Car plants and large calibration workshops must set the forward cameras and other driver assistance sensors of every car they release. They need a drive-in calibration station. It receives a car, brings it square to the lane, measures where its body stands over the wheels, and shows its camera a known pattern. The car then drives out forwards. From time to time the station is checked against a master gauge, which is kept beside the lane and placed where the car would stand. Nobody should have to lift it or line it up by hand.

The station stands indoors, over a shallow pit in a concrete floor. It runs all shift, with people walking around it. This is premium equipment: repeatable measurement and uptime matter more than price. The maker is a steel and aluminium fabricator. Its laser takes sheets of 2 × 4 m and its press brake folds 2 m. There is no budget for moulds or dies.

| Item | Target or limit |
|---|---|
| Volume | 12 a year |
| Heaviest wheel | 9,810 N |
| Wheelbase; track, on 215 mm tyres | 2,500–2,900 mm; 1,500–1,650 mm |
| Car height; ground clearance | up to 1,600 mm; from 120 mm |
| Car arrives off centre | up to 70 mm |
| Axles centred | within 1 mm |
| Pattern | 3.0–3.2 m ahead of front axle |
| Pattern's middle | 1,050–1,800 mm high, ±450 mm sideways |
| Gauge handling | rated 500 kg; finds its place from 12 mm off |
| Space | 6.6 m wide, 7.8 m long, 5.2 m high; pit 350 mm |
| Mass | 3,800 kg |
| Supply | 380 V three-phase, 3 kW; air at 6 bar |
| People near moving target | ISO 13855 |

The designer's answer:

**What the car asks of the floor**

The worst wheel puts 9,810 N on the floor, so an axle can weigh 19.6 kN. The car must slide sideways with little force, yet stand still along the lane. The front axle is the reference, because the pattern's distance is measured from it. The rear axle lands anywhere in a 400 mm range.

| Choice | Taken | Rejected, and why |
|---|---|---|
| Sideways freedom | Rollers lying along the lane | Plates floating on balls also drift lengthways, and need locking and re-centring for each car |
| Front axle position | Two roller banks in a shallow vee | Raised wheel stops add a mechanism, and must drop before the car drives out |
| Centring | One cylinder per axle, with both arms linked | Two unlinked air cylinders stop wherever friction balances them |
| Gauge handling | Overhead monorail | A floor cart must cross the centring arms, then still lower the gauge |
| Target carrier | Beam between two columns | One mast beside the lane carries the board 2,120 mm out, or 2,620 mm when shifted |

**Rollers and deck**

The rear beds are 1,080 mm long, in three rows. Each roller is a 50 mm tube with a 9 mm wall, on two sealed bearings and a fixed shaft. If three rollers share a wheel, each takes 3,270 N. At mid-span that gives 3,270 × 329/4 / 10,200 = 26 MPa in the tube. With the tyre at one end, a bearing sees up to 3.3 kN, against a static rating of about 3.7 kN.

Rows of ten and nine rollers are staggered by half a pitch. The rows of nine reach only 986 mm from the lane's middle. At 1,650 mm track the tyre's outer edge is at 932 mm, which leaves 53 mm for a car that arrives off centre.

The front banks slope 8° and use half-length rollers, so a 650 mm wheel sinks only 23 mm. Four 12 × 70 ribs in each front bed carry the deck around the vee. With the load spread over the tyre's width, one rib sees 9,810/4 × (544 − 107) / 9,800 = 109 MPa.

The deck is 6 mm S355. Plate of 12 mm would add about 355 kg and use nearly all the mass allowance. The laser bed takes neither the 4,200 mm deck whole nor two halves of 2,100 × 2,500 mm, so the deck is in three plates.

**Centring both axles**

At 5 % rolling drag an axle needs about 980 N. A 100 mm cylinder gives 0.6 × 7,854 = 4,712 N. The surplus is for dirty or worn rollers, and the whole linkage must carry it. Its lever, pins and arms have still to be calculated for the full force.

A 500 mm lever swings ±30° and two links move the second slide equally the other way: 2 × 250 × sin 30° = 250 mm. The working stroke is 127 mm at 1,500 mm track and 202 mm at 1,650 mm. The links pull 23 mm below the lever, so a welded hub puts a second bush at their level and the lever doesn't tip.

The front arms are only 30 mm high. In the vee, the rim of that wheel comes down to 78 mm above the hall floor. A 60 mm arm would clear it by 6 mm; the low one clears it by 36 mm. The cylinders get air only while sensors see both front tyres.

**Bringing in the gauge**

The gauge weighs about 137 kg and rests on a stand beside the lane, 2,290 mm high, with free floor beneath. A two-hook chain hoist carries it 2,510 mm to the lane's middle. With 500 kg on the hooks and about 90 kg of trolley, the runway sees 590 × 9.81 × 5,380/4 / 183,500 = 42 MPa.

Three cone feet land in three vee blocks, two set across the lane and one along it. These fix all six freedoms without a tight foot spacing. A 16 mm tip in a 44 mm mouth catches (44 − 16)/2 = 14 mm. The blocks stand on the anchored pit frames, clear of the deck. The gauge's front cross rail has a 6 mm wall, the other rails 4 mm, to balance it under its hooks.

**Moving the pattern**

Beam, slide and board weigh about 100 kg, or 981 N. The 750 W servo gives 2.4 N m. Through 20:1 and 26-tooth pulleys (208 mm a turn) the belts pull about 1,370 N. At 250 mm/s the motor turns at 1,440 rpm.

A torque tube joins both belts, so one motor lifts both ends level. Half the load twists it by about 0.45 mm at the belt. Each pulley runs between two pillow blocks, so belt pull doesn't bend the tube. Two 1,200 N rail clamps hold the beam when air is off.

The slide and board need little force. The 400 W servo with 10:1 gives about 360 N over ±500 mm.

The monitor, lamps and light bar have their own portal, so they put no load on the target's frame.

**Measuring over the wheels**

Four heads look at the wheel arches from low cabinets. The front pair is fixed at the vee. The rear pair rides on bought 600 mm ball-screw axes, for wheelbases of 2,400 to 3,000 mm.

**How twelve a year are made**

| Pieces | Material | Process |
|---|---|---|
| Pit frames, crane posts, gauge rails | S235 | Sawn, drilled, welded; gauge pads machined after welding |
| Runway | S355 flats | Sawn, drilled, welded |
| Deck, slides, levers | S355 | Laser-cut, then reamed or milled where they locate |
| Rollers; shafts, gauge feet | S355; C45 | Turned; foot cones hardened and ground |
| Portals | 6063 profile 200 × 100 | Sawn; tapped where feet or head plates fit |
| Joint, lift and shift plates | 6061 | Laser-cut |
| Ducts, guards, cabinet shells | DC01; the shift hoods 5052 | Laser-cut, folded |
| Measuring cabinets | 6063 profile 30 × 30, ABS | Sawn, drilled |

The 2 m brake sets the yellow duct in two 1,300 mm lengths. Guides, cylinders, servos, gearboxes, belts, hoist, sensors and most controls are bought.

**Cables, assembly and service**

Floor cables and hoses run in sunk ducts. An energy chain in a tray feeds the moving beam, and the hoist lead hangs in loops from a wire.

Each pit frame is levelled first. Its centring unit and roller beds follow, then gauge seats, deck and arms. Next come trestles, runway, trolley and gauge, then the portals with their drives, and last cabinets, heads and wiring. Covers over the centring units unscrew from above. Belts are tensioned by sliding the idler plates.

**Check against the brief**

| Target | Verdict |
|---|---|
| Wheel load | To be tested as a whole; rollers, bearings and ribs hold by calculation |
| Wheelbase, track | Met: at 2,500–2,900 mm the rear axle stands at least 180 mm inside its beds and within the heads' 2,400–3,000 mm; the tracks take 127–202 of the arms' 250 mm |
| Car height | Met: raised board 1,805 mm above the hall floor |
| Ground clearance | Met: arms stand 66 mm above the deck, and the front sinks 23 mm, leaving 31 mm |
| Off-centre arrival | Met up to 1,615 mm track; missed at 1,650 mm, where a tyre 70 mm off overhangs the rows of nine by 17 mm. With all four beds 25 mm further out, these rows would reach 1,011 mm, past the tyre's edge at 1,002 mm. The entry guides must then be shortened, or their ends would reach over the rear rollers. How the moved beds fit and go together with the pit frames, jacks and deck has still to be worked out before release; the model has neither change |
| Centring within 1 mm | To be tested; estimate 0.8 mm |
| Pattern distance | Met: 3,073 mm |
| Pattern's middle | Met: 920–2,520 mm high, ±500 mm |
| Gauge handling | Catch met: 14 mm. The hoist is rated 500 kg and the runway holds that by calculation; the arm between them and repeatability are to be tested |
| Space | Met: about 5.9 × 7.1 × 4.7 m; pit 300 mm |
| Mass | Met: about 3,400 kg; the program's 3,050 kg is a low estimate |
| Supply | Air met: the cylinders are sized for 6 bar. Power not shown: 1,750 W of motors and up to 480 W at 24 V make 2,230 of 3,000 W, before losses. The input powers must be added up; if they exceed 3 kW, hoist and target need an interlock |
| ISO 13855 | To be tested: scanners watch 1,600 × 0.25 + 1,200 − 0.4 × 125 = 1,550 mm, if the target stops in 0.25 s |
| All-shift running, repeatable measurement | Open: bearing, belt and guide life must be worked out once the buyer gives the cars per shift; the heads' repeatability is to be tested on the gauge |
| Volume | Suits the processes; not costed |

Some weak spots remain:
- The long torque tube sags by an estimated 3 mm.
- The centring rails and carriages have only 0.04 mm of room in their grooves, which asks for careful milling.
- The deck's M5 screws hold in a 5 mm flange.
- Laser-cut edges of decks, doors and shells need deburring.
- Six loose spacers in and beside the hoist arm must be held during assembly.
- A 370 kg load hung together with the gauge would make 507 kg, so the crane must not be used that way. The program still lists that payload; it must come down to 500 − 137 = 363 kg.

design.py (build123d, millimetres) builds the pieces and their assembly, and ends with product, the parts list, where each made piece names the folder of its shop programs. Its other words: bodies: what moves as one, the first standing still; joins: how the copies of a body hold; joints: a tree, each at 0 in the pose drawn; stops: copies that meet at the end of a range; loops: pins that close a linkage; couples: gears, screws, belts and cables; cables: drawn only; order: each copy with the way it comes from, and how far; show: about six seconds of the product at work; stands: false if it is held, hung or bolted down; mounted: what a wall, door or bench holds; carries: the load of its use; yearly: how many are made in a year; spec: the ratings, loads, sizes and flows of such a product; drives: what moves each axis; tools: tool points with their payload; tolerances: datums, sizes and fits that matter, by piece. Part 1 of 6:

FILE: design.py
"""Drive-in calibration station: centring platform, gauge crane, target portal, measuring cabinets and console.

x runs across the lane, y along it from the deck's entry edge, z up from the hall's floor.
The finished assembly is raised until its lowest points, the tips of the anchors under the platform's pit, are at z = 0.
"""

from functools import cache
from math import acos, cos, pi, radians, sin, sqrt, tan

from build123d import *


def grid(xs, ys, zs=(0,)):
    return [(x, y, z) for x in xs for y in ys for z in zs]


def both(half, middle=0):
    return (middle - half, middle + half)


def row(count, pitch, middle=0):
    return [middle + (k - (count - 1) / 2) * pitch for k in range(count)]


def square(side, z=0):
    return grid(both(side / 2), both(side / 2), [z])


# ---- Standard parts
CLEAR = {3: 3.4, 4: 4.5, 5: 5.5, 6: 6.6, 8: 9, 10: 11, 12: 13.5, 16: 17.5, 20: 21}
PITCH = {3: 0.5, 4: 0.7, 5: 0.8, 6: 1, 8: 1.25, 10: 1.5, 12: 1.75, 16: 2, 20: 2.5}
CAP_HEAD = {3: 5.5, 4: 7, 5: 8.5, 6: 10, 8: 13, 10: 16, 12: 18}
SOCKET = {3: 2.5, 4: 3, 5: 4, 6: 5, 8: 6, 10: 8, 12: 10}
FLATS = {3: 5.5, 4: 7, 5: 8, 6: 10, 8: 13, 10: 16, 12: 18, 16: 24, 20: 30}
BOLT_HEAD = {6: 4, 8: 5.3, 10: 6.4, 12: 7.5, 16: 10, 20: 12.5}
NUT_H = {4: 3.2, 5: 4.7, 6: 5.2, 8: 6.8, 10: 8.4, 12: 10.8, 16: 14.8, 20: 18}
LOCK_NUT_H = {4: 5, 8: 9.2, 10: 11.4, 12: 14.4, 20: 24}  # screws in tapped holes take threadlocker
WASHER_T, END_WASHER_T = 1.6, 1.5
SINK = 2.24  # ISO 10642 head, in thread diameters
RAIL_W, RAIL_H, RAIL_WAIST, RAIL_PITCH, RAIL_SEAT = 23, 22, 16.6, 60, 13  # profile rail size 25
BLOCK_L, BLOCK_W, BLOCK_H, BLOCK_HOLES = 84, 48, 40, 35  # its carriage
PIN_D, PIN_PRESS, PIN_PLAY = 20, 0.04, 0.04  # pivot pins
CLIP_D, CLIP_GROOVE, CLIP_T, PIN_END = 19, 1.3, 1.2, 5  # DIN 471 20 x 1.2
END_PLAY, WELD_PLAY, LEAD_IN, SEAT_PRESS = 0.2, 0.5, 0.5, 0.02  # bearing seats are N7
PLATE_PLAY = 1.2  # under a circlip, for rolled plate that comes up to 1 over its thickness (EN 10029)
BUSH_D, HUB_BORE = 24, 20.02
KEY_W, KEY_L, LONG_KEY_L, KEY_SUNK, KEYWAY_TO = 6, 25, 63, 3.5, 12.8  # DIN 6885 for a 20 shaft
BUFFER_D, BUFFER_H, BUFFER_STUD = 25, 20, 28
FOOT_T = 15
EARTH_POINT = Vector(0, 85, FOOT_T)  # on a foot plate
ANCHOR_D, ANCHOR_L, ANCHOR_HOLE = 18.5, 130, 20  # concrete screw size 16, over its thread
FLOOR_SCREW_D, FLOOR_SCREW_L, FLOOR_SCREW_HOLE = 10.3, 70, 12  # concrete screw size 8

STEEL, STRONG_STEEL, SHEET_STEEL, SHAFT_STEEL = "mild steel S235", "structural steel S355", "steel DC01", "steel C45"
PLATE_ALLOY, PROFILE_ALLOY, SHEET_ALLOY = "aluminium 6061-T6", "aluminium 6063-T6", "aluminium 5052-H32"
BLUE, YELLOW, ORANGE, PALE, BLACK = "#5d6880 paint", "#dca514 paint", "#ee8f24 paint", "#dfe2e2 paint", "#1c1c1f paint"
ANODISED, ZINC, BLACKENED = "anodised aluminium", "zinc steel", "blackened steel"

X, Y, Z = Vector(1, 0, 0), Vector(0, 1, 0), Vector(0, 0, 1)
ORIGIN, SIDES = (0, 0, 0), (-1, 1)
ON, UNDER = (Align.CENTER, Align.CENTER, Align.MIN), (Align.CENTER, Align.CENTER, Align.MAX)


# ---- Platform
DECK_W, DECK_L, DECK_T, DECK_SEAM, DECK_GAP = 2500, 4200, 6, 1480, 2
PIT_DEPTH, PIT_X, PIT_START = 300, 1140, 30
CHANNEL_H, CHANNEL_W, CHANNEL_T = 160, 60, 5
SIDE_CHANNEL_L = DECK_L / 2 - PIT_START
BAY_Y, BED_L, SHIM_T = 900, 1080, 4
BAY_L = BED_L + 2 * SHIM_T
CROSS_CHANNELS = [(PIT_START, 1), (BAY_Y - BAY_L / 2, -1), (BAY_Y + BAY_L / 2, 1), (1740, 1), (DECK_L / 2, -1)]  # back, way of the flanges
DECK_SCREW_X, DECK_SCREW_YS = PIT_X + CHANNEL_W / 2, row(6, 400, PIT_START + SIDE_CHANNEL_L / 2)
JACK_SOCKET_D, JACK_SOCKET_H, JACK_OUT, JACK_H, JACK_ANCHOR = 40, 40, 10, 124, Vector(0, 75, 6)  # under the webs
HALL_FLOOR = PIT_DEPTH + FLOOR_SCREW_L - JACK_ANCHOR.Z
BEARER_W, BEARER_H, BEARER_X = 30, 40, 300

BED_X, BED_W, BED_SIDE_T, BED_SIDE_H, BED_BOLT_XS = 745, 544, 6, 130, (-189, 0, 189)
ROLLER_D, ROLLER_WALL, ROLLER_PITCH, ROLLERS = 50, 9, 54, 10
ROLLER_Z = DECK_T - ROLLER_D / 2
ROLLER_BEARING, RING_OUT = (15, 35, 11), 1.7  # 88502, a sealed 6202 whose inner ring stands out on both sides
SHAFT_D, SHAFT_END_D, SHAFT_OVER = 20, 14.99, 5  # the inner rings slide on g6 seats, between shoulder and comb
COMB_T, COMB_H, COMB_SLOT, COMB_BOLT = 12, 62, 15.4, 38
ROLLER_GAP = COMB_T + 2 * (RING_OUT + WELD_PLAY)
COMB_PITCH = (BED_L - COMB_T) / 3
KEEPER_T, KEEPER_XS = 5, row(4, 3 * ROLLER_PITCH - 27)
REAR_AXLE_Y, FRONT_AXLE_Y, VEE_ANGLE, VEE_GAP = 790, 3440, 8, 10
FRONT_BAY_Y = DECK_L - BAY_Y
VEE_PITCH = COMB_PITCH / 2  # short banks, so that a wheel sinks only 23
DECK_RIB_T, DECK_RIB_H, DECK_RIB_OFF, DECK_RIB_PITCH = 12, 70, VEE_PITCH + 30, 160  # carry the deck before and behind the vee
DECK_RIB_YS = [DECK_RIB_OFF, *(-DECK_RIB_OFF - k * DECK_RIB_PITCH for k in range(3))]

BASE_Z, BASE_T, BASE_X, BASE_YS, BASE_BOLT_YS = -108, 12, 460, (-410, 520), (-215, 0, 215)  # centring unit
CENTRING_STROKE, CENTRING_RAIL_L, CENTRING_RAIL_Y = 250, 920, 275
SLIDE_X, SLIDE_W, SLIDE_T = 80, 100, 15
SLIDE_BLOCK_XS, SLIDE_FOOT_XS, SLIDE_FOOT_W = (52, 160), (16, 196), 70  # two carriages on each rail take the twist between cylinder and tyre
GROOVE_DEPTH, GROOVE_PLAY = 2, 0.04  # milled grooves hold rails and carriages sideways
CENTRING_RAIL_Z = BASE_Z - GROOVE_DEPTH
SLIDE_TOP = CENTRING_RAIL_Z + BLOCK_H - GROOVE_DEPTH + SLIDE_T
LEVER_R, LEVER_SWING, LEVER_T, LINK_L, LINK_W, LINK_T, COLLAR_D, COLLAR_H = 250, 30, 15, 225, 50, 12, 30, 8
TIP_X, TIP_Y = LEVER_R * sin(radians(LEVER_SWING)), LEVER_R * cos(radians(LEVER_SWING))
LINK_Z = SLIDE_TOP + COLLAR_H
LEVER_Z = LINK_Z + LINK_T + PLATE_PLAY + COLLAR_H
LEVER_HUB_D, LEVER_HUB_H = 40, 25  # holds a second bush at the links' level, so that their pull doesn't tip the lever
LEVER_HUB_Z = LEVER_Z - LEVER_HUB_H
CYLINDER_Y, ROD_PIN_X, EYE_W, PIVOT_POST_D = 400, 170, 25, 45
CYLINDER_SIDE, CYLINDER_BORE, CYLINDER_L, CYLINDER_CAP, REAR_EYE = 112, 100, 398, 48, 439  # ISO 15552, 100 x 260
STROKE_RESERVE = 5  # at each end, in which the buffers brake the slide
ROD_D, ROD_SHOULDER, ROD_THREAD, ROD_EYE, ROD_END_L, PORT_D = 25, 51 + STROKE_RESERVE, 40, 138 + STROKE_RESERVE, 77, 20.96  # M20 x 1.5, G1/2
CYLINDER_PORTS = grid([0], [CYLINDER_SIDE / 2], [-CYLINDER_CAP / 2, CYLINDER_CAP / 2 - CYLINDER_L])
FLAG_W, FLAG_END, STOP_Y, STOP_T, STOP_BACK = 30, -400, -340, 15, 32
SENSOR_D, SENSOR_OUT = 12, 34  # M12 x 1
STROKE_SENSORS = grid((SLIDE_X, SLIDE_X + CENTRING_STROKE), [FLAG_END + 20], [BASE_Z])  # the flag passes over their faces
VALVE_AT, VALVE_HOLES = Vector(130, 490, BASE_Z), grid(both(20), [0], [30])
RISER_X, RISER_W, RISER_L, RISER_H = 100, 50, 120, 72  # clear of the lever when the piston is home
RISER_HOLES, RISER_DOWELS, DOWEL_D, DOWEL_L = grid(both(14, RISER_X), both(22)), grid([RISER_X], both(44)), 12, 100
ARM_X, ARM_Z, ARM_SIDE, ARM_WALL, ARM_L, ARM_CAP_T, TONGUE_W, TONGUE_T = 485, 42, 60, 5, 1060, 8, 120, 15
LOW_ARM_H, LOW_ARM_WALL = 30, 4  # the front arms stay under the rim of a wheel that stands in the vee
NOSE_D, NOSE_L, NOSE_ANGLE, NOSE_START, NOSE_PIN_D, NOSE_PIN_L, NOSE_CHAMFER = 50, 355, 25, 22, 32, 110, 5
CROSS_PIN_D, CROSS_PIN_L, CROSS_PIN_AT = 8, 45, 60
COVER_X, COVER_YS, COVER_BAR_W, COVER_BAR_H, COVER_SCREW_XS = 425, (-345, 535), 25, 30, (-400, 0, 400)  # the arms move only while a car stands over them
HATCH_X = 410
GUIDE_AT, GUIDE_ANGLE, GUIDE_L, GUIDE_W, GUIDE_H, GUIDE_EDGE, GUIDE_HOLES = (1120, 215), 23, 380, 45, 40, 10, both(120)
SEAT_L, SEAT_W, SEAT_H, SEAT_TOP, SEAT_MOUTH, SEAT_RELIEF = 50, 90, 35, 55, 44, 10  # vee blocks for the gauge
SEAT_SCREWS, SEAT_DOWELS = [(12 * s, 34 * s, 0) for s in SIDES], [(-12 * s, 34 * s, 0) for s in SIDES]
SEAT_PAD_T, SEAT_BAR_W, SEAT_BAR_H, SEAT_GAP = 27, 60, 30, 4  # they stand on the pit frames, clear of the deck
SEAT_BAR_YS, SEAT_BAR_TOP = (CROSS_CHANNELS[2][0] + CHANNEL_T, CROSS_CHANNELS[3][0]), SEAT_TOP - SEAT_H - SEAT_PAD_T
PAD_DOWEL_D, PAD_DOWEL_L = 8, 60
CRANE_Y, STAND_HALF, GAUGE_FOOT_X, GAUGE_FOOT_YS = 2230, 690, 380, (-580, 410)
GAUGE_FEET = [(-GAUGE_FOOT_X, GAUGE_FOOT_YS[0]), (GAUGE_FOOT_X, GAUGE_FOOT_YS[0]), (0, GAUGE_FOOT_YS[1])]
SEAT_TURNS = (0, 0, 90)  # two vees across the lane and one along it fix six freedoms, whatever the feet's spacing
COVER_TOP = 2 * DECK_T + COVER_BAR_H


# ---- Crane and gauge stand
POST, POST_WALL, POST_TOP, CAP_T, VENT = 120, 4, 4485, 5, 6
FOOT_SIDE, FOOT_HOLES = 250, 190
PENDANT_Z, PENDANT_HOLES = 1400, grid([0], both(155), [4])
LEFT_X, LEFT_HALF, RIGHT_X, LEG_X, STAND_TOP = -2000, 340, 3380, 1900, 2290
KERB_W, KERB_H, KERB_T, KERB_OVER = 220, 210, 10, 35
PARK_SENSOR_X, PARK_SENSOR_Z, PARK_SENSOR_HOLES, PARK_LENS, SIGHT_HOLE = 10, 2070, grid([0], both(45), [4]), 35, 25
SADDLE, SADDLE_BOLTS = 200, grid(both(82), both(30))
RUNWAY_XS, RUNWAY_H, FLANGE_W, FLANGE_T, WEB_T = (-2280, 3560), 180, 100, 10, 6
RUNWAY_Z, RUNWAY_L, RUNWAY_MID = POST_TOP + FOOT_T, RUNWAY_XS[1] - RUNWAY_XS[0], sum(RUNWAY_XS) / 2


# ---- Trolley and hoist
TROLLEY_X, TOW_X, TROLLEY_TRAVEL, TOW_WHEEL_X = 3080, 1910, 3600, 56
MODULE, WHEEL_TEETH, PINION_TEETH, BACKLASH, PINION_W, PINION_BORE, PINION_KEY, PINION_KEY_TO = 2, 52, 18, 0.15, 18, 14, 5, 9.3
WHEEL_X = MODULE * (WHEEL_TEETH + PINION_TEETH) / 2
TREAD_D, TREAD_W, WHEEL_W, RIM_D, WHEEL_Y, WHEEL_BORE, WHEEL_LIP = 80, 28, 44, 104, 23.5, 42, 4
WHEEL_BEARING = (20, 47, 14)  # 6204
WHEEL_Z = RUNWAY_Z + FLANGE_T + TREAD_D / 2
SIDE_PLATE_Y, SIDE_PLATE_T, HANGER_Z, SPACER_D, SPACER_WALL = 74, 10, 4440, 32, 5
LUG_PLAY = 2
TOW_ARM_AT, TOW_ARM_D, TOW_ARM_L, STAY_Z, STAY_EYE, STAY_EYE_T, STAY_OUT = (1870, 4335), 16, 380, 4420, 30, 10, 50  # carry the festoon
STAY_Y = CRANE_Y + LEFT_HALF + STAY_OUT  # the loops hang clear of the hoist's motor
GEAR_MOTOR_HOLES, PINION_Z = grid(both(62), both(45)), WHEEL_Y + TREAD_W - SIDE_PLATE_Y - SIDE_PLATE_T  # the open gears are out of reach, 4.5 m up
RUNWAY_STOP, RUNWAY_STOP_T, RUNWAY_STOP_L, RUNWAY_STOP_HOLE, RUNWAY_STOP_BOLTS = 50, 6, 70, 33, both(22)
RUNWAY_STOPS = {1: TROLLEY_X + WHEEL_X + TREAD_D / 2 + BUFFER_H, -1: TOW_X - TOW_WHEEL_X - TREAD_D / 2 - TROLLEY_TRAVEL - BUFFER_H}
LANE_SENSOR_Z, LANE_FLAG_W, LANE_FLAG_H = 60, 12, 20  # stop the creeping trolley over the seats
LANE_FLAG_GAP = 3  # with the trolley in the middle of its side play
CHEEK_GAP, CHEEK_T = 40, 6
CHEEK = [(1850, 4300), (2800, 4300), (2945, 3975), (3050, 3975), (3035, 4060), (2935, 4330), (3205, 4330), (3205, 4400), (3115, 4475), (3045, 4475),
         (2990, 4420), (1990, 4420), (1945, 4475), (1850, 4475)]
SHEAVES, SHEAVE_R = [(3000, 4025), (2865, 4345), (1945, 4345)], 35
CHAIN_WIRE, CHAIN_WAY, CHAIN_SLOT = 4, 16, 6  # ways for EN 818-7 chain 4 x 12, whose links are 13.6 wide
CHAIN_D = 7
ARM_BOLTS = [(x, z) for z in (4325, 4402) for x in row(4, 170, 2445)] + [(2880, 4200), (2920, 4095)]
HOIST_AT, LOAD_WHEEL_R, HOIST_RATIO = Vector(3140, CRANE_Y, 4215), 30, 66
HOIST_LUG_HOLES, HOIST_HALF, BAG_SCREW = [(x, 150) for x in both(30)], 90, (80, -90)
HOIST_MOTOR_HOLES = grid(both(84), both(58), [-HOIST_HALF])
BAG_X, BAG_TOP, BAG_BOTTOM = 94, -130, -595
HOOK_Z, HOOK_H, HOOK_RISE, HOIST_LIFT = 3580, 270, 250, 3000


# ---- Gauge
GAUGE_X, GAUGE_W, GAUGE_L, GAUGE_TUBE_W, GAUGE_TUBE_H, GAUGE_WALL = 2510, 1260, 2600, 60, 100, 4
GAUGE_HEAVY_WALL = 6  # of the front cross rail, which balances the gauge under its hooks
GAUGE_LEG_D, GAUGE_LEG_H, GAUGE_REST_D, GAUGE_REST_H = 55, 125, 25, 50  # legs for the floor, rests for the stand
GAUGE_FOOT_D, GAUGE_FOOT_H, GAUGE_TIP_D, SPIGOT_D, SPIGOT_H = 50, 88, 16, 20, 10
GAUGE_Z = STAND_TOP + GAUGE_REST_H + GAUGE_TUBE_H / 2
HOOK_X, GAUGE_END_Y = (GAUGE_W - GAUGE_TUBE_W) / 2, (GAUGE_L - GAUGE_TUBE_W) / 2
GAUGE_POST_W, GAUGE_POST_L, GAUGE_POST_Y, GAUGE_POST_ZS, GAUGE_POST_SCREWS = 50, 60, 1255, (-60, 440), both(28)
GAUGE_SLEEVE_D, GAUGE_SLEEVE_WALL, PAD_T = 20, 3.5, 12
POST_DOWELS = [(18 * s, 30 * s, 0) for s in SIDES]
ARM_DOWEL_D, ARM_DOWEL_L, ARM_DOWEL_IN, ARM_DOWELS = 5, 16, 12, both(10)
GAUGE_ARM_D, GAUGE_ARM_L, GAUGE_ARM_Z = 30, 205, 380
ARCH_W, ARCH_ZS, ARCH_T, ARCH_HOLES, ARCH_HOLE_D = 280, (-22, 188), 4, grid(both(65), [90]), 25
LASER_XS, LASER_HOLES = (-450, 0, 450), grid(both(28), [0], [6])
EYE_R, EYE_WIRE, EYE_Z, EYE_SHANK = 21, 6, 28, 120


# ---- Target portal
PROFILE_W, PROFILE_H, PROFILE_WALL, SLOT_PITCH, CORE_D, CORE_THREAD_L = 200, 100, 3, 50, 10.2, 30
LIGHT_WALL = 2  # of the lift beam
SLOT_W, SLOT_LIP, SLOT_ROOM, SLOT_DEPTH = 10.2, 4.5, 20, 13.5  # slot 10
WIDE_SLOTS, NARROW_SLOTS = row(4, SLOT_PITCH), row(2, SLOT_PITCH)
CORES = grid(both(WIDE_SLOTS[-1]), NARROW_SLOTS)
PEG_D, PEG_L, DIAMOND_WAIST, DIAMOND_LAND = CORE_D + PIN_PRESS, 12, 6, 1  # the end cap's two pegs
STRIP_W, STRIP_T = 16, 8
COLUMN_X, NEAR_Y, NEAR_TOP, FAR_Y, FAR_TOP = 2120, 6000, 2830, 6800, 3300  # y of the faces toward the car
INNER_X, OUTER_X = both(PROFILE_W / 2, COLUMN_X)
COLUMN_FOOT_W, COLUMN_FOOT_L, COLUMN_ANCHORS = 240, 220, grid(both(90), both(82))
GROUT, PLUMB_SCREWS = 10, grid(both(50), both(90))  # each column is plumbed on four screws, then anchored and grouted
COLUMN_BASE = GROUT + FOOT_T
JOINT_T, JOINT_HOLES = 8, grid(both(75), (-175, -25, 25, 175))
KNEE_RISE, BRACE_RISE = 790, 1310
BRACE_HOLES = [(-25, -60), (-25, 60), (50, 50 + 25 * sqrt(2)), (50, 50 - 75 * sqrt(2))]
DUCT_X, DUCT_L, DUCT_T, DUCT_LINE, DUCT_SCREWS = 910, 1300, 2, [(-150, 140), (-150, -85), (-20, -85), (-20, 1), (50, 1)], both(500)  # in two lengths
DUCT_END_LINE, DUCT_END_H, DUCT_END_Z, DUCT_LEAD = [(-50, -1), (-1, -1), (-1, -150)], 230, 25, (-40, -70)
TRAY_Z, TRAY_L, TRAY_LINE, TRAY_SCREWS = 1850, 1560, [(-120, 80), (-120, 1), (100, 1), (100, 80)], row(3, 700)
CABLE_ARM_XS, CABLE_ARM_W, CABLE_ARM_HOLES = (-2350, -1880), 40, grid((-1990, -1910), [0])
DRAG_X, DRAG_Y, DRAG_Z, DRAG_R = -2258, FAR_Y + SLOT_PITCH / 2, 2030, 50  # fixed end and bend of the energy chain in the tray
DRAG_W, DRAG_H, DRAG_WALL, DRAG_END_L = 36, 30, 4, 30
DRAG_FIXED_HOLES, DRAG_MOVING_HOLES = grid([0], (50, 80)), grid([0], both(30))
LIGHT_L, LIGHT_H, LIGHT_SCREWS = 1200, 110, both(620)
MONITOR_Z, MONITOR_W, MONITOR_H, MONITOR_T, MONITOR_OFF, BRACKET_T, BRACKET_H, BRACKET_SCREWS = 2200, 740, 410, 50, 60, 3, 160, both(50)
VESA = 100
LAMP_Z, LAMP_W, LAMP_H, LAMP_T, LENS_D, LENS_PITCH = 2065, 230, 470, 90, 190, 230
STOP_BUTTON_Z, STOP_BUTTON_HOLES = 1200, grid([0], both(48), [4])
AREA_SCANNER_Z, AREA_SCANNER_HOLES = 170, grid(NARROW_SLOTS, both(84))  # hood down, they scan 125 above the floor, under the lowered board


# ---- Target lift and shift
LIFT_Z, LIFT_STROKE, LIFT_RAIL_L, LIFT_RAIL_X, LIFT_BLOCKS = 2790, 1600, 1920, COLUMN_X + WIDE_SLOTS[2], row(3, 105)
SHIFT_STROKE, SHIFT_RAIL_L, SHIFT_BLOCK_X, SHIFT_HALF, SHIFT_PULLEY_X = 500, 1400, 155, 200, 850
MOUNT_T, LIFT_PLATE_XS, LIFT_PLATE_H, PACKER_W, PACKER_T = 12, (1840, 2190), 300, 80, 40
LIFT_BEAM_SCREWS = grid((1870, 1980), both(WIDE_SLOTS[-1]))
LIFT_PLATE_Y = FAR_Y - BLOCK_H - PACKER_T
BEAM_FACE_Y = LIFT_PLATE_Y - MOUNT_T - PROFILE_H
CABLE_ARM_Y = BEAM_FACE_Y + SLOT_PITCH / 2
TOP_SWITCH_X, TOP_SWITCH_Z, TOP_SWITCH_GAP, TOP_SWITCH_HOLES = COLUMN_X + WIDE_SLOTS[1], LIFT_Z + LIFT_PLATE_H / 2 - 15, 3, grid([0], both(40))
BELT_PITCH, PULLEY_TEETH, BELT_W, BELT_IN, BELT_BACK, PULLEY_W, PULLEY_FLANGE = 8, 26, 20, 32.4, 35, 28, 75  # HTD 8M-20
BELT_OUT, BELT_OFF, LIFT_BELT_SPAN = 45, 16, 2448
PULLEY_REACH = BELT_OUT + SLOT_PITCH / 2
CLAMP_L, CLAMP_HOLES, LIFT_CLAMPS, SHIFT_CLAMPS = 6 * BELT_PITCH, grid(both(12), both(16)), both(126), both(25)
PILLOW_H, PILLOW_BOLTS, PILLOW_FOOT = 33.3, both(47.5), 14  # mounting sizes of UCP204
LIFT_PULLEY_X, PILLOW_OFF = INNER_X + BELT_OFF, 59  # each pulley runs between two pillow blocks
PILLOW_XS = both(PILLOW_OFF, LIFT_PULLEY_X)
HEAD_PLATE_IN, PULLEY_ROOM = 170, 8  # from the column's middle, and beside the pulley
PILLOW_RING, PULLEY_SPACER_D, PULLEY_SPACER_WALL = 31, 25, 2
AXLE_Y, AXLE_Z = FAR_Y - BELT_OUT, FAR_TOP + FOOT_T + PILLOW_H
TUBE_D, TUBE_WALL, STUB_IN, STUB_COLLAR, SHORT_STUB, LONG_STUB = 32, 3, 30, 32, 185, 400
TUBE_HALF = PILLOW_XS[0] - PILLOW_RING / 2 - STUB_COLLAR
LIFT_GEARBOX, LIFT_GEARBOX_HOLES, LIFT_GEARBOX_NECK, LIFT_RATIO = 100, 82, 130, 20
LIFT_MOTOR_ROWS = (80, 200)
STUB_KEYS = [LIFT_PULLEY_X - TUBE_HALF, OUTER_X + MOUNT_T + LIFT_GEARBOX / 2 - TUBE_HALF]
SHIFT_GEARBOX_D, SHIFT_GEARBOX_L, SHIFT_GEARBOX_HOLES, GEARBOX_PILOT, SHIFT_RATIO = 80, 100, 48, 40, 10
SHIFT_SHAFT_END = MOUNT_T + BELT_OFF + PULLEY_W / 2
LIFT_SERVO, SHIFT_SERVO = (80, 165, 19, 70, 64), (60, 115, 14, 50, 50)  # flange, length, shaft, pilot, screws apart
GUARD_W, GUARD_LINE, GUARD_SCREWS = 48, [(45, 1), (-40, 1), (-40, 80), (-70, 110), (-120, 110), (-150, 80), (-150, 3)], both(12)
HOOD_L, IDLER_HOOD_LINE, SHIFT_HOOD_LINE = 200, [(15, 1), (-25, 1), (-25, 89), (-90, 89), (-90, 30)], [(15, 1), (-24, 1), (-24, 49), (-114, 49), (-114, 5)]
BUMP, BUMP_T, BUMP_L, BUMP_AT = 70, 8, 80, 50
LUG_H, LUG_W, LUG_T, LUG_L, LUG_SCREWS, LUG_SCREW_Z = 100, 60, 6, 100, both(35), 105
BOARD_W, BOARD_H, BOARD_T, BOARD_Z, FACE_T = 1930, 1430, 10, 2520, 1
RIB_W, RIB_T, RIB_L, RIB_GAP, STUD_Z = 30, 20, 1100, 12, 230
DOT_D, DOT_XS, DOT_ZS, BAR_X, BAR_W = 130, row(6, 320), row(5, 160, 160), 640, 115


# ---- Measuring cabinets
CABINET_X, CABINET_W, CABINET_H, SILL_Z = 1580, 390, 810, 450
REAR_CABINET_Y, REAR_CABINET_L, FRONT_CABINET_Y, FRONT_CABINET_L = 1055, 1550, 3540, 600
BAR, BAR_CORE, BAR_SLOT, BAR_LIP, BAR_ROOM, BAR_DEPTH, BAR_THREAD_L, KEY_HOLE = 30, 5, 6.4, 2, 15, 8, 20, 7
PANEL_T, PANEL_PLAY = 6, 1.5  # room for the panels to grow when warm
CLEAT, CLEAT_T, CLEAT_HOLE = 40, 4, 26
LID_STOP_X, LEAD_HOLE = 100, 20
HEAD_X, HEAD_Z, HEAD_POST, HEAD_WALL, HEAD_T, HEAD_BAR_W, HEAD_BAR_L, CAMERA_Y = 1540, 515, 60, 3, 10, 120, 270, 110
HEAD_FOOT, HEAD_FOOT_HOLES, HEAD_UNIT_HOLES = 190, 150, grid(both(45), [0], [5])
WHEELBASE_RANGE = [FRONT_AXLE_Y - REAR_AXLE_Y - wheelbase for wheelbase in (3000, 2400)]  # the rear heads go to the car's axle, or to the gauge's plates
AXIS_Y, AXIS_W, AXIS_H, AXIS_FOOT_T = REAR_AXLE_Y + sum(WHEELBASE_RANGE) / 2, 110, 75, 8  # their linear axes
AXIS_SADDLE_W, AXIS_SADDLE_L, AXIS_END, AXIS_MOTOR_L = 80, 120, 30, 110
AXIS_HALF = (WHEELBASE_RANGE[1] - WHEELBASE_RANGE[0] + AXIS_SADDLE_L) / 2 + AXIS_END
AXIS_HOLES, AXIS_SADDLE_HOLES, AXIS_POSTS = grid(both(48), both(300)), grid(both(30), both(45)), both(220)
AXIS_Z = HEAD_Z - HEAD_T - AXIS_H


# ---- Console and switch cabinet
CONSOLE_X, SWITCHGEAR_X, SHELL_Y, SHELL_W, SHELL_D, SHELL_H, SHELL_T, SHELL_LIP = 2450, 3200, 4425, 700, 550, 1880, 2, 30
SHELL_FLOOR_T, SHELL_ANCHORS, SHELL_DUCT = 4, grid(both(290), both(190)), (both(260), (-40, 220))
DOOR_W, DOOR_SWING, DOOR_RIB, DOOR_RIB_L, DOOR_RIB_X, DOOR_EARTH = 660, 120, 20, 1700, 250, (210, 1500, -SHELL_T)
HINGE_D, HINGE_L, HINGE_PIN, HINGE_LIFT, HINGE_RISE = 14, 80, 8, 29, 9
HINGES = grid([SHELL_W / 2 - 4], both(650, SHELL_H / 2), [HINGE_RISE - SHELL_T])
LOCK_D, LOCK_FLATS, LOCK_L, LOCK_PLUG, LOCK_CAM, LOCK_LAP = 19, 16, 16, 13, 35, 8
LOCK_AT = (SHELL_LIP + LOCK_CAM - LOCK_LAP - SHELL_W / 2, 1000, 0)
TIE_Y, TIE_Z, TIE_T, TIE_H, TIE_FLANGE, TIE_PITCH = 100, 250, 3, 50, 30, 40  # the bar that every cable is tied to
VENT_W, VENT_L, VENT_Z = 6, 120, 800
SCREEN_Z, SCREEN_W, SCREEN_H, SCREEN_T = 1530, 430, 270, 25
MAIN_SWITCH_AT, MAIN_SWITCH_D, MAIN_SWITCH_HOLES = (-140, 1775), 46, grid([0], both(36), [4])
INTERFACE_AT, SOCKET_AT, CONSOLE_STOP_AT, DOOR_UNIT_HOLES = (-210, 1390), (185, 1480), (0, 1100), grid([0], both(85), [4])
RESET_AT = (130, 1100)
AIR_UNIT_Z, AIR_UNIT_HOLES = 550, grid(both(76), both(18), [4])  # outside, on the back of the switch cabinet
GEAR_PLATE_W, GEAR_PLATE_D, GEAR_PLATE_H, GEAR_PLATE_Z, DIN_PITCH = 560, 30, 900, 1200, 350
DIN_W, DIN_H, DIN_L, DIN_SCREWS = 35, 7.5, 520, both(250)  # top-hat rail EN 60715
GEAR_EARTH = Vector(DIN_SCREWS[0], 0, DIN_PITCH / 2)
CLINCH_HOLE, STRIP_PITCH = 5.4, 10
DIN_CATCH = 3.5  # leaves the units a catch of 0.5 behind each flange
DIN_Y = SHELL_D / 2 - SHELL_T - GEAR_PLATE_D
PCB_W, PCB_H, PCB_T, PCB_HOLES, PCB_Z, PCB_TERMINAL_Y = 100, 70, 1.6, grid(both(45), both(30)), 26, 29
DIN_UNITS = {"Breaker": (72, 85, 75), "Contactor": (45, 80, 90), "Safety relay": (100, 100, 115), "Power supply": (85, 125, 125), "Controller": (130, 100, 80),
             "Lift drive": (50, 170, 175), "Shift drive": (40, 170, 155), "Computer": (220, 150, 95), "Network switch": (75, 135, 110),
             "Fuse block": (70, 95, 80), "Terminal strip": (160, 100, 70), "Earth bar": (110, 60, 60), "Board carrier": (PCB_W, PCB_H, PCB_Z)}  # width, height, depth


# ---- The car that is being calibrated
TRACK, TYRE_D, TYRE_W, CAR_RIM_D, ARCH_R, CAR_AXLE_D = 1550, 650, 215, 460, 365, 90
CAR_BODY = [(190, 480, 4330, 830), (270, 160, 4390, 856), (380, -80, 4440, 875), (550, -160, 4470, 890), (700, -155, 4420, 892), (800, -115, 4330, 888),
            (910, -110, 3900, 870), (1010, -105, 3470, 825), (1115, -120, 3080, 765)]  # height, tail, nose, half width
CAR_CABIN = [(1115, 270, 3010, 730), (1250, 600, 2780, 680), (1376, 950, 2510, 605), (1420, 1160, 2350, 520)]
CAR_ROOF = [(1420, 1240, 2270, 460), (1450, 1380, 2150, 360), (1468, 1560, 2000, 210)]
CAR_CORNER, CAR_CORNER_SIZES = [(0, 1), (0.07, 0.05), (1, 0)], [(740, 900), (500, 570), (190, 200)]
CAR_SIDE_WINDOWS = [[(640, 1150), (900, 1085), (1720, 1050), (1680, 1375), (1300, 1350)], [(1800, 1047), (2760, 1010), (2680, 1100), (2150, 1360), (1760, 1375)]]
CAR_WALL, CAR_LINING = 8, [(0, 1), (0.05, 0.44), (0.12, 0.24), (0.29, 0.09), (0.52, 0.03), (1, 0)]
CAR_CLIMBS, CAR_LEAVES = 0.55, 4500


# ---- Cables and hoses, as diameter and finish
MAINS, HOIST_LEAD, PENDANT_LEAD, SERVO_LEAD, ENCODER_LEAD = (12, "black rubber"), (18, "black rubber"), (12, "black rubber"), (9, "orange plastic"), (6, "green plastic")
STAY_WIRE, HANGER, ENERGY_CHAIN = (5, ZINC), (3, ZINC), (DRAG_H, "black plastic")
SIGNAL_LEAD, PANEL_WIRE, EARTH_WIRE, HOSE, THIN_HOSE = (5, "grey plastic"), (6, "black plastic"), (4, "yellow plastic"), (8, "blue plastic"), (6, "blue plastic")
BEND, STUB, FLOOR_DUCT_Z, LANE, TERMINAL_DEPTH, WIRE_WAY_X = 3.5, 50, -180, 2, 40, 300  # BEND in diameters
FESTOON = [(3190, 4380), (3200, 4080), (3165, 3875), (3130, 4080), (3095, 4385), (3010, 4370), (2910, 4345), (2810, 4325), (2720, 4325), (2605, 4050), (2655, 3730), (2700, 4050),
           (2630, 4290), (2490, 4060), (2570, 3840), (2650, 4100), (2550, 4285), (2600, 4080), (2545, 3860), (2480, 4080), (2470, 4285), (2410, 4150), (2310, 4100), (2120, 4210)]
FESTOON_RETURN = [(1755, 2540, 4190), (1875, 2470, 4055), (1985, 2400, 4125), (2070, 2330, 4185), (2165, 2320, 4040), (2425, 2340, 3915), (2890, 2420, 3965), (2985, 2500, 4170),
                  (3050, 2550, 4330), (3125, 2545, 4335)]
PENDANT_DRAPE = [(3160, 2310, 3570), (3160, 1800, 3135), (3165, 1400, 2795), (3210, 1030, 2520), (3225, 925, 2350), (3240, 930, 2010), (3290, 1100, 1680),
                 (3420, 1300, 1900), (3460, 1480, 2110), (3455, 1630, 2050)]


# ---- Features that many pieces share
def at(spot, up=Z, along=None):
    """The place at spot whose z points up, and whose x points along."""
    return Location(Plane(Vector(spot), along or (Y if abs(up.X) > 0.99 else X - up * up.X), up))


def drill(spots, d, depth, face=Z, sink=0):
    """Holes into the face that looks that way, in the piece being built."""
    with Locations(*[at(spot, face) for spot in spots]):
        Cylinder(d / 2, depth, align=UNDER, mode=Mode.SUBTRACT)
        if sink:
            Cone(d / 2, sink / 2, (sink - d) / 2, align=UNDER, mode=Mode.SUBTRACT)


def boss(spots, d, height, face=Z):
    with Locations(*[at(spot, face) for spot in spots]):
        Cylinder(d / 2, height, align=ON)


def block(xs, ys, zs, mode=Mode.ADD):
    with Locations(tuple(sum(span) / 2 for span in (xs, ys, zs))):
        Box(*(abs(b - a) for a, b in (xs, ys, zs)), mode=mode)


def pierce(spots, d):
    """Round holes in the sketch being drawn."""
    with Locations(*[tuple(spot)[:2] for spot in spots]):
        Circle(d / 2, mode=Mode.SUBTRACT)


def panel(xs, ys, corner=0, mode=Mode.ADD):
    with Locations((sum(xs) / 2, sum(ys) / 2)):
        size = abs(xs[1] - xs[0]), abs(ys[1] - ys[0])
        RectangleRounded(*size, corner, mode=mode) if corner else Rectangle(*size, mode=mode)


def outline(corners, radius=0):
    with BuildSketch() as shape:
        clockwise = sum(a[0] * b[1] - a[1] * b[0] for a, b in zip(corners, corners[1:] + corners[:1])) < 0
        Polygon(*(corners[::-1] if clockwise else corners), align=None)
        if radius:
            fillet(shape.vertices(), radius)
    return shape.sketch


def plate(xs, ys, thick, *holes, corner=3):
    """A flat plate on z = 0, with holes given as (spots, diameter)."""
    with BuildPart() as piece:
        with BuildSketch():
            panel(xs, ys, corner)
            for spots, d in holes:
                pierce(spots, d)
        extrude(amount=thick)
    return piece.part


def box_tube(w, h, wall, length):
    with BuildPart() as tube:
        with BuildSketch():
            RectangleRounded(w, h, 2 * wall)
            RectangleRounded(w - 2 * wall, h - 2 * wall, wall, mode=Mode.SUBTRACT)
        extrude(amount=length / 2, both=True)
    return tube.part


def angle_bar(w, h, wall, length):
    with BuildPart() as bar:
        extrude(outline([(0, 0), (w, 0), (w, wall), (wall, wall), (wall, h), (0, h)]), length / 2, both=True)
    return bar.part


def ring(d, bore, length):
    with BuildPart() as piece:
        Cylinder(d / 2, length, align=ON)
        Hole(bore / 2)
    return piece.part


def turned(profile):
    """A round piece about z, from (radius, z) corners."""
    with BuildPart() as piece:
        revolve(Plane.XZ * outline(profile), Axis.Z)
    return piece.part


def folded(line, thick, length):
    """Sheet bent along a line through its middle; the inside radius is one thickness."""
    points = [Vector(p) for p in line]
    lefts = [Z.cross(b - a).normalized() for a, b in zip(points, points[1:])]
    mitres = [(a + b) / (1 + a.dot(b)) * thick / 2 for a, b in zip(lefts[:1] + lefts, lefts + lefts[-1:])]
    faces = {s: [p + m * s for p, m in zip(points, mitres)] for s in SIDES}
    with BuildPart() as piece:
        with BuildSketch() as section:
            add(outline([(p.X, p.Y) for p in faces[-1] + faces[1][::-1]]))
            for k in range(1, len(points) - 1):
                inside = 1 if lefts[k - 1].cross(lefts[k]).Z > 0 else -1
                for s, radius in ((inside, thick), (-inside, 2 * thick)):
                    fillet(section.vertices().sort_by_distance(faces[s][k])[0], radius)
        extrude(amount=length / 2, both=True)
    return piece.part


def pin_profile(shank, collar_d, collar, journal, fit=-PIN_PLAY, grip=PIN_PRESS, play=END_PLAY):
    """A pivot pin: shank below z = 0, then collar, journal and circlip groove."""
    s, r, top, c = (PIN_D + grip) / 2, (PIN_D + fit) / 2, collar + journal + play, LEAD_IN
    return [(0, -shank), (s - c, -shank), (s, c - shank), (s, 0), (collar_d / 2, 0), (collar_d / 2, collar), (r, collar), (r, top), (CLIP_D / 2, top),
            (CLIP_D / 2, top + CLIP_GROOVE), (r, top + CLIP_GROOVE), (r, top + PIN_END - c), (r - c, top + PIN_END), (0, top + PIN_END)]


def keyseat(z, length=KEY_L):
    """A keyseat toward +x, in the 20 shaft being built."""
    seat = Plane((PIN_D / 2 - KEY_SUNK, 0, z), Z, X)
    with BuildSketch(seat, mode=Mode.PRIVATE) as slot:
        SlotOverall(length, KEY_W)
    extrude(slot.sketch, KEY_W, mode=Mode.SUBTRACT)


def keyway(length):
    drill([(0, 0, length)], HUB_BORE, length)
    block((0, KEYWAY_TO), both(KEY_W / 2), (0, length), Mode.SUBTRACT)


def hexagon(flats, z, height, mode=Mode.ADD):
    with BuildSketch(Plane.XY.offset(z), mode=Mode.PRIVATE) as shape:
        RegularPolygon(flats / 2, 6, major_radius=False)
    extrude(shape.sketch, height, mode=mode)


# ---- Standard parts
def make_cap_screw(d, length):
    with BuildPart() as screw:
        Cylinder(d / 2, length, align=UNDER)
        Cylinder(CAP_HEAD[d] / 2, d, align=ON)
        hexagon(SOCKET[d], d, -0.55 * d, Mode.SUBTRACT)
    return screw.part


def make_button_screw(d, length):
    with BuildPart() as screw:
        add(turned([(0, -length), (d / 2, -length), (d / 2, 0), (0.875 * d, 0), (0.875 * d, 0.15 * d), (0.45 * d, 0.55 * d), (0, 0.55 * d)]))
        hexagon(0.625 * d, 0.55 * d, -0.35 * d, Mode.SUBTRACT)
    return screw.part


def make_sunk_screw(d, length):
    with BuildPart() as screw:
        add(turned([(0, -length), (d / 2, -length), (d / 2, (1 - SINK) * d / 2), (SINK * d / 2, 0), (0, 0)]))
        hexagon(0.625 * d, 0, -0.4 * d, Mode.SUBTRACT)
    return screw.part


def make_bolt(d, length):
    with BuildPart() as bolt:
        Cylinder(d / 2, length, align=UNDER)
        hexagon(FLATS[d], 0, BOLT_HEAD[d])
    return bolt.part


def make_nut(d, height=0):
    with BuildPart() as nut:
        hexagon(FLATS[d], 0, height or NUT_H[d])
        Hole(d / 2)
    return nut.part


def make_lock_nut(d):
    with BuildPart() as nut:
        hexagon(FLATS[d], 0, NUT_H[d])
        Cylinder(0.44 * FLATS[d], LOCK_NUT_H[d], align=ON)
        Hole(d / 2)
    return nut.part


def make_end_washer():
    return ring(25, 5.3, END_WASHER_T)


def make_washer(d):
    return ring(2 * d, 1.05 * d, WASHER_T)


def make_stud(d, length):
    with BuildPart() as stud:
        Cylinder(d / 2, length, align=UNDER)
    return stud.part


def make_set_screw(d, length):
    with BuildPart() as screw:
        add(make_stud(d, length))
        hexagon(d / 2, 0, -0.6 * d, Mode.SUBTRACT)
    return screw.part


def make_dowel_pin(d, length):
    with BuildPart() as pin:
        Cylinder(d / 2, length, align=ON)
        chamfer(pin.edges().filter_by(GeomType.CIRCLE), d / 10)
    return pin.part


def concrete_screw(d, length, flats):
    with BuildPart() as screw:
        Cylinder(d / 2, length, align=UNDER)
        Cylinder(0.7 * flats, flats / 8, align=ON)
        hexagon(flats, 0, 0.6 * flats)
    return screw.part


def make_anchor():
    return concrete_screw(ANCHOR_D, ANCHOR_L, FLATS[16])


def make_floor_screw():
    return concrete_screw(FLOOR_SCREW_D, FLOOR_SCREW_L, FLATS[8])


def make_earth_screw():
    return make_cap_screw(4, 8)


def rail_section(play=0):
    w, n, h = RAIL_W / 2 + play, RAIL_WAIST / 2 + play, RAIL_H + play
    half = [(w, 0), (w, 10), (n, 13), (n, 15), (w, 18), (w, h)]
    return Plane.YZ * outline(half + [(-y, z) for y, z in half[::-1]])


def rail_holes(length):
    return row(length // RAIL_PITCH, RAIL_PITCH)


def guide_rail(length):
    with BuildPart() as rail:
        extrude(rail_section(), length / 2, both=True)
        with Locations(*grid(rail_holes(length), [0], [RAIL_H])):
            CounterBoreHole(3.5, 5.5, RAIL_H - RAIL_SEAT, RAIL_H)
    return rail.part


def make_carriage():
    with BuildPart() as carriage:
        block(both(29), both(BLOCK_W / 2), (5.5, BLOCK_H))
        block(both(BLOCK_L / 2), both(BLOCK_W / 2 - 1), (6, BLOCK_H - 2))  # end caps with wipers
        extrude(rail_section(0.1), BLOCK_L, both=True, mode=Mode.SUBTRACT)
        drill(square(BLOCK_HOLES, BLOCK_H), 6, 12)
    return carriage.part


def make_circlip():
    with BuildPart() as clip:
        with BuildSketch():
            Circle(12.5)
            panel((10, 15), both(5))
            pierce([ORIGIN], CLIP_D)
            pierce(grid([12.6], both(3)), 2)
            panel((0, 16), both(1), mode=Mode.SUBTRACT)
        extrude(amount=CLIP_T)
    return clip.part


def shaft_key(length):
    with BuildPart() as key:
        with BuildSketch(Plane((PIN_D / 2 - KEY_SUNK, 0, 0), Z, X)):
            SlotOverall(length, KEY_W)
        extrude(amount=KEY_W)
    return key.part


def make_key():
    return shaft_key(KEY_L)


def make_long_key():
    return shaft_key(LONG_KEY_L)


def make_buffer():
    with BuildPart() as buffer:
        Cylinder(BUFFER_D / 2, BUFFER_H, align=ON)
        chamfer(buffer.edges().sort_by(Axis.Z)[-1], 2)
        Cylinder(4, BUFFER_STUD, align=UNDER)
    return buffer.part


# ---- Pit frames
def channel(length):
    with BuildPart() as bar:
        with BuildSketch():
            panel(both(CHANNEL_H / 2), (0, CHANNEL_W))
            panel(both(CHANNEL_H / 2 - CHANNEL_T), (CHANNEL_T, CHANNEL_W), mode=Mode.SUBTRACT)
        extrude(amount=length / 2, both=True)
    return bar.part


def guide_place(side):
    return Pos(side * GUIDE_AT[0], GUIDE_AT[1], DECK_T) * Rot(0, 0, side * GUIDE_ANGLE)


def guide_screws(z):
    """Left and right over the side channels, then left and right over the first bay channel."""
    return [(guide_place(s) * Pos(0, y, z - DECK_T)).position for y in GUIDE_HOLES for s in SIDES]


def make_side_channel():
    middle, guide = PIT_START + SIDE_CHANNEL_L / 2, guide_screws(0)[1]
    with BuildPart() as bar:
        add(channel(SIDE_CHANNEL_L))
        drill(grid([CHANNEL_H / 2], [CHANNEL_W / 2], [y - middle for y in DECK_SCREW_YS]), 5, CHANNEL_T, X)
        drill(grid([CHANNEL_H / 2], [guide.X - PIT_X], both(middle - guide.Y)), CLEAR[10], CHANNEL_T, X)
    return bar.part


def make_cross_channel():
    return channel(2 * PIT_X)


def make_bay_channel():
    with BuildPart() as bar:
        add(make_cross_channel())
        drill(grid([CHANNEL_H / 2 + ROLLER_Z - COMB_BOLT], [CHANNEL_T], [s * BED_X + x for x in BED_BOLT_XS for s in SIDES]), CLEAR[12], CHANNEL_T, Y)
        drill([(CHANNEL_H / 2, BAY_Y - BAY_L / 2 - guide.Y, guide.X) for guide in guide_screws(0)[2:]], CLEAR[10], CHANNEL_T, X)
    return bar.part


def make_bearer():
    with BuildPart() as bar:
        Box(BEARER_H, BEARER_W, BAY_L)
        drill(grid([BEARER_H / 2], [0], BASE_BOLT_YS), 10, BEARER_H, X)
    return bar.part


def make_weld_nut():
    with BuildPart() as nut:
        hexagon(17, 0, 8)
        Hole(5)
    return nut.part


def make_jack_socket():
    return ring(JACK_SOCKET_D, 16, JACK_SOCKET_H)


def make_jack():
    with BuildPart() as jack:
        add(turned([(0, 0), (50, 0), (50, 10), (20, 10), (20, 18), (8, 18), (8, JACK_H), (0, JACK_H)]))
        hexagon(FLATS[16], 18, 10)
        add(plate(both(15), (0, JACK_ANCHOR.Y + 15), JACK_ANCHOR.Z, ([JACK_ANCHOR], FLOOR_SCREW_HOLE)))
    return jack.part


def seat_places(z):
    return [Pos(x, CRANE_Y + y, z) * Rot(0, 0, turn) for (x, y), turn in zip(GAUGE_FEET, SEAT_TURNS)]


def make_seat_bar():
    with BuildPart() as bar:
        Box(SEAT_BAR_H, SEAT_BAR_W, SEAT_BAR_YS[1] - SEAT_BAR_YS[0])
    return bar.part


def make_seat_pad():
    return plate(both(SEAT_L / 2), both(SEAT_W / 2), SEAT_PAD_T, (SEAT_SCREWS, 8), (SEAT_DOWELS, PAD_DOWEL_D - SEAT_PRESS), corner=0)

# ---- Deck
def end_deck(window):
    """A deck plate with a window over each bed and a hatch over the centring unit."""
    with BuildPart() as deck:
        with BuildSketch():
            panel(both(DECK_W / 2), (0, DECK_SEAM), 3)
            panel(both(HATCH_X), (BAY_Y + COVER_YS[0] + COVER_BAR_W, BAY_Y + COVER_YS[1] - COVER_BAR_W), 10, Mode.SUBTRACT)
            for x in both(BED_X):
                panel(both(BED_W / 2, x), window, 3, Mode.SUBTRACT)
        extrude(amount=DECK_T)
        drill(grid(both(DECK_SCREW_X), DECK_SCREW_YS[:4], [DECK_T]), CLEAR[5], DECK_T, sink=5 * SINK)
        drill(grid(COVER_SCREW_XS, [BAY_Y + y for y in COVER_YS], [DECK_T]), 6, DECK_T)
    return deck.part


def make_rear_deck():
    with BuildPart() as deck:
        add(end_deck(both(BED_L / 2, BAY_Y)))
        drill(guide_screws(DECK_T), CLEAR[10], DECK_T)
    return deck.part


def make_front_deck():
    return end_deck(both(VEE_PITCH + COMB_T, DECK_L - FRONT_AXLE_Y))


def make_middle_deck():
    with BuildPart() as deck:
        with BuildSketch():
            panel(both(DECK_W / 2), (DECK_SEAM + DECK_GAP, DECK_L - DECK_SEAM - DECK_GAP), 3)
            with Locations(*seat_places(0)):
                RectangleRounded(SEAT_L + 2 * SEAT_GAP, SEAT_W + 2 * SEAT_GAP, SEAT_GAP, mode=Mode.SUBTRACT)
        extrude(amount=DECK_T)
        drill(grid(both(DECK_SCREW_X), [v for y in DECK_SCREW_YS[4:] for v in (y, DECK_L - y)], [DECK_T]), CLEAR[5], DECK_T, sink=5 * SINK)
    return deck.part


def make_cover_bar():
    with BuildPart() as bar:
        Box(COVER_BAR_H, COVER_BAR_W, 2 * COVER_X)
        drill(grid([COVER_BAR_H / 2], [0], COVER_SCREW_XS), CLEAR[6], COVER_BAR_H, X)
    return bar.part


def make_rear_cover():
    with BuildPart() as cover:
        add(plate(both(COVER_X), (COVER_YS[0] - 15, COVER_YS[1] + 15), DECK_T))
        drill(grid(COVER_SCREW_XS, COVER_YS, [DECK_T]), CLEAR[6], DECK_T, sink=6 * SINK)
    return cover.part


def make_front_cover():
    return make_rear_cover()


def make_entry_guide():
    with BuildPart() as bar:
        with BuildSketch():
            RectangleRounded(GUIDE_H, GUIDE_W, GUIDE_EDGE)
        extrude(amount=GUIDE_L / 2, both=True)
        drill(grid([GUIDE_H / 2], [0], GUIDE_HOLES), CLEAR[10], GUIDE_H, X, 10 * SINK)
    return bar.part


def make_deck_seat():
    half = SEAT_MOUTH / 2
    with BuildPart() as seat:
        Box(SEAT_L, SEAT_W, SEAT_H, align=UNDER)
        extrude(Plane.YZ * outline([(-half, 0), (0, -half), (half, 0)]), SEAT_L, both=True, mode=Mode.SUBTRACT)
        with BuildSketch(Plane.YZ):
            RectangleRounded(SEAT_RELIEF, SEAT_MOUTH, 1)
        extrude(amount=SEAT_L, both=True, mode=Mode.SUBTRACT)
        drill(SEAT_SCREWS, CLEAR[8], SEAT_H, sink=8 * SINK)
        drill(SEAT_DOWELS, PAD_DOWEL_D, SEAT_H)
    return seat.part


# ---- Roller beds
def make_bed_side():
    return plate(both(BED_L / 2), (-BED_SIDE_H, 0), BED_SIDE_T)


def make_bed_end():
    return plate(both(BED_W / 2), (-COMB_H, COMB_SLOT / 2), COMB_T, (grid(BED_BOLT_XS, [-COMB_BOLT]), 12), corner=0)


def make_bed_shim():  # its thickness is picked to fill the gap that the weldments leave
    with BuildPart() as shim:
        with BuildSketch():
            panel(both(BED_BOLT_XS[-1] + 30), (COMB_BOLT - COMB_H, COMB_BOLT), 3)
            with Locations(*grid(BED_BOLT_XS, [-COMB_H / 2])):
                SlotCenterToCenter(COMB_H, CLEAR[12], rotation=90, mode=Mode.SUBTRACT)
        extrude(amount=SHIM_T)
    return shim.part


def make_deck_rib():
    with BuildPart() as rib:
        Box(DECK_RIB_T, DECK_RIB_H, BED_W)
    return rib.part


def make_comb():
    with BuildPart() as comb:
        add(make_bed_end())
        with BuildSketch():
            with Locations(*grid(row(2 * ROLLERS - 1, ROLLER_PITCH / 2), [COMB_SLOT - SHAFT_END_D / 2])):
                SlotOverall(2 * COMB_SLOT, COMB_SLOT, rotation=90)
        extrude(amount=COMB_T, mode=Mode.SUBTRACT)
        drill(grid(KEEPER_XS, [COMB_SLOT / 2], [COMB_T / 2]), 5, 12, Y)
    return comb.part


def make_keeper():
    with BuildPart() as bar:
        Box(KEEPER_T, COMB_T, BED_W - 20)
        drill(grid([KEEPER_T / 2], [0], KEEPER_XS), CLEAR[5], KEEPER_T, X)
    return bar.part


def roller_tube(pitch):
    r, bore, seat, end = ROLLER_D / 2, ROLLER_D / 2 - ROLLER_WALL, (ROLLER_BEARING[1] - SEAT_PRESS) / 2, (pitch - ROLLER_GAP) / 2
    half = [(bore, end - ROLLER_BEARING[2]), (seat, end - ROLLER_BEARING[2]), (seat, end - LEAD_IN), (seat + LEAD_IN, end), (r - 1, end), (r, end - 1)]
    return turned(half + [(x, -z) for x, z in half[::-1]])


def make_roller():
    return roller_tube(COMB_PITCH)


def make_vee_roller():
    return roller_tube(VEE_PITCH)


def roller_axle(pitch):
    seat, end, shoulder = SHAFT_END_D / 2, pitch / 2 + SHAFT_OVER, (pitch - ROLLER_GAP) / 2 - ROLLER_BEARING[2] - RING_OUT - END_PLAY
    half = [(0, end), (seat - LEAD_IN, end), (seat, end - LEAD_IN), (seat, shoulder), (SHAFT_D / 2, shoulder)]
    return turned(half + [(x, -z) for x, z in half[::-1]])


def make_roller_shaft():
    return roller_axle(COMB_PITCH)


def make_vee_roller_shaft():
    return roller_axle(VEE_PITCH)


def make_roller_inner_ring():
    with BuildPart() as inner:
        with Locations((0, 0, -RING_OUT)):
            add(ring(21.4, ROLLER_BEARING[0], ROLLER_BEARING[2] + 2 * RING_OUT))
    return inner.part


def make_roller_outer_ring():
    return ring(ROLLER_BEARING[1], 21.6, ROLLER_BEARING[2])


# ---- Centring units
def grooved(blank, width, z):
    with BuildPart() as piece:
        add(blank)
        for y in both(CENTRING_RAIL_Y):
            block(both(BASE_X), both((width + GROOVE_PLAY) / 2, y), both(GROOVE_DEPTH, z), Mode.SUBTRACT)
    return piece.part


def base_blank():  # solid between the bearers, so that the lever's post stays upright
    with BuildPart() as base:
        with BuildSketch():
            panel(both(BASE_X), BASE_YS, 10)
            for s in SIDES:
                panel((s * (BEARER_X + 30), s * (BASE_X - 30)), both(220), 20, Mode.SUBTRACT)
            pierce(grid(both(BEARER_X), BASE_BOLT_YS), CLEAR[10])
            pierce(grid(rail_holes(CENTRING_RAIL_L), both(CENTRING_RAIL_Y)), 6)
            pierce([ORIGIN, (ROD_PIN_X - ROD_EYE - REAR_EYE, CYLINDER_Y)], PIN_D)
            pierce([VALVE_AT + hole for hole in VALVE_HOLES], 4)
            pierce(STROKE_SENSORS, SENSOR_D)
        extrude(amount=BASE_T)
    return base.part


def make_centring_base():
    return grooved(base_blank(), RAIL_W, BASE_T)


def make_centring_rail():
    return guide_rail(CENTRING_RAIL_L)


def make_lever_post():
    return turned(pin_profile(BASE_T - 1, PIVOT_POST_D, LEVER_HUB_Z - BASE_Z, LEVER_HUB_H + LEVER_T, grip=-PIN_PLAY, play=PLATE_PLAY))


def make_cylinder_post():
    return turned(pin_profile(BASE_T - 1, PIVOT_POST_D, LINK_Z - BASE_Z, EYE_W, grip=-PIN_PLAY))


def make_link_pin():
    return turned(pin_profile(SLIDE_T - 1, COLLAR_D, COLLAR_H, LINK_T, play=PLATE_PLAY))


def make_rod_pin():
    return turned(pin_profile(SLIDE_T, COLLAR_D, COLLAR_H, EYE_W))


def make_stop_block():
    height = SLIDE_TOP - SLIDE_T / 2 - BASE_Z
    return plate(both(20), (0, height + 18), STOP_T, ([(0, height)], 8), corner=0)


def make_proximity_sensor():
    with BuildPart() as sensor:
        boss([(0, 0, -25)], SENSOR_D, SENSOR_OUT + 25)
        hexagon(17, 0, 4)
        boss([(0, 0, -35)], 9, 10)
    return sensor.part


def slide_screws():
    return [Vector(spot) + hole for spot in grid(SLIDE_BLOCK_XS, both(CENTRING_RAIL_Y)) for hole in square(BLOCK_HOLES, SLIDE_TOP)]


def slide_blank():
    with BuildPart() as slide:
        with BuildSketch() as shape:
            panel(both(SLIDE_W / 2, SLIDE_X), both(CENTRING_RAIL_Y))
            for y in both(CENTRING_RAIL_Y):
                panel(SLIDE_FOOT_XS, both(SLIDE_FOOT_W / 2, y))
            fillet(shape.vertices(), 5)
            pierce(slide_screws(), CLEAR[6])
            pierce(RISER_HOLES, 10)
            pierce(RISER_DOWELS, DOWEL_D - SEAT_PRESS)
            pierce([(LINK_L - TIP_X, TIP_Y)], PIN_D)
        extrude(amount=SLIDE_T)
    return slide.part


def make_slide_plate():
    return grooved(slide_blank(), BLOCK_W, 0)


def driven_blank():
    edge, end = SLIDE_FOOT_XS[1], CENTRING_RAIL_Y + SLIDE_FOOT_W / 2
    with BuildPart() as slide:
        add(slide_blank())
        extrude(outline([(SLIDE_X, end - 12), (edge, end - 12), (edge, CYLINDER_Y + 30), (ROD_PIN_X - 30, CYLINDER_Y + 30), (SLIDE_X, end + 30)], 5), SLIDE_T)
        block(both(FLAG_W / 2, SLIDE_X), (FLAG_END, -end), (0, SLIDE_T))
        drill([(ROD_PIN_X, CYLINDER_Y, SLIDE_T)], PIN_D, SLIDE_T)
    return slide.part


def make_driven_plate():
    return grooved(driven_blank(), BLOCK_W, 0)


def make_lever():
    with BuildPart() as lever:
        with BuildSketch():
            SlotCenterToCenter(2 * LEVER_R, LINK_W)
            Circle(LINK_W / 2 + 8)
            pierce([ORIGIN], BUSH_D)
            pierce(grid(both(LEVER_R), [0]), PIN_D)
        extrude(amount=LEVER_T)
    return lever.part


def lever_hub_blank():
    with BuildPart() as hub:
        boss([ORIGIN], LEVER_HUB_D, LEVER_HUB_H)
    return hub.part


def make_lever_hub():
    with BuildPart() as hub:
        add(lever_hub_blank())
        drill([(0, 0, LEVER_HUB_H)], BUSH_D, LEVER_HUB_H)
    return hub.part


def make_link():
    with BuildPart() as link:
        with BuildSketch():
            SlotCenterToCenter(LINK_L, LINK_W)
            pierce(grid(both(LINK_L / 2), [0]), BUSH_D)
        extrude(amount=LINK_T)
    return link.part


def make_lever_bush():
    return ring(BUSH_D + PIN_PRESS, PIN_D, LEVER_T)


def make_link_bush():
    return ring(BUSH_D + PIN_PRESS, PIN_D, LINK_T)
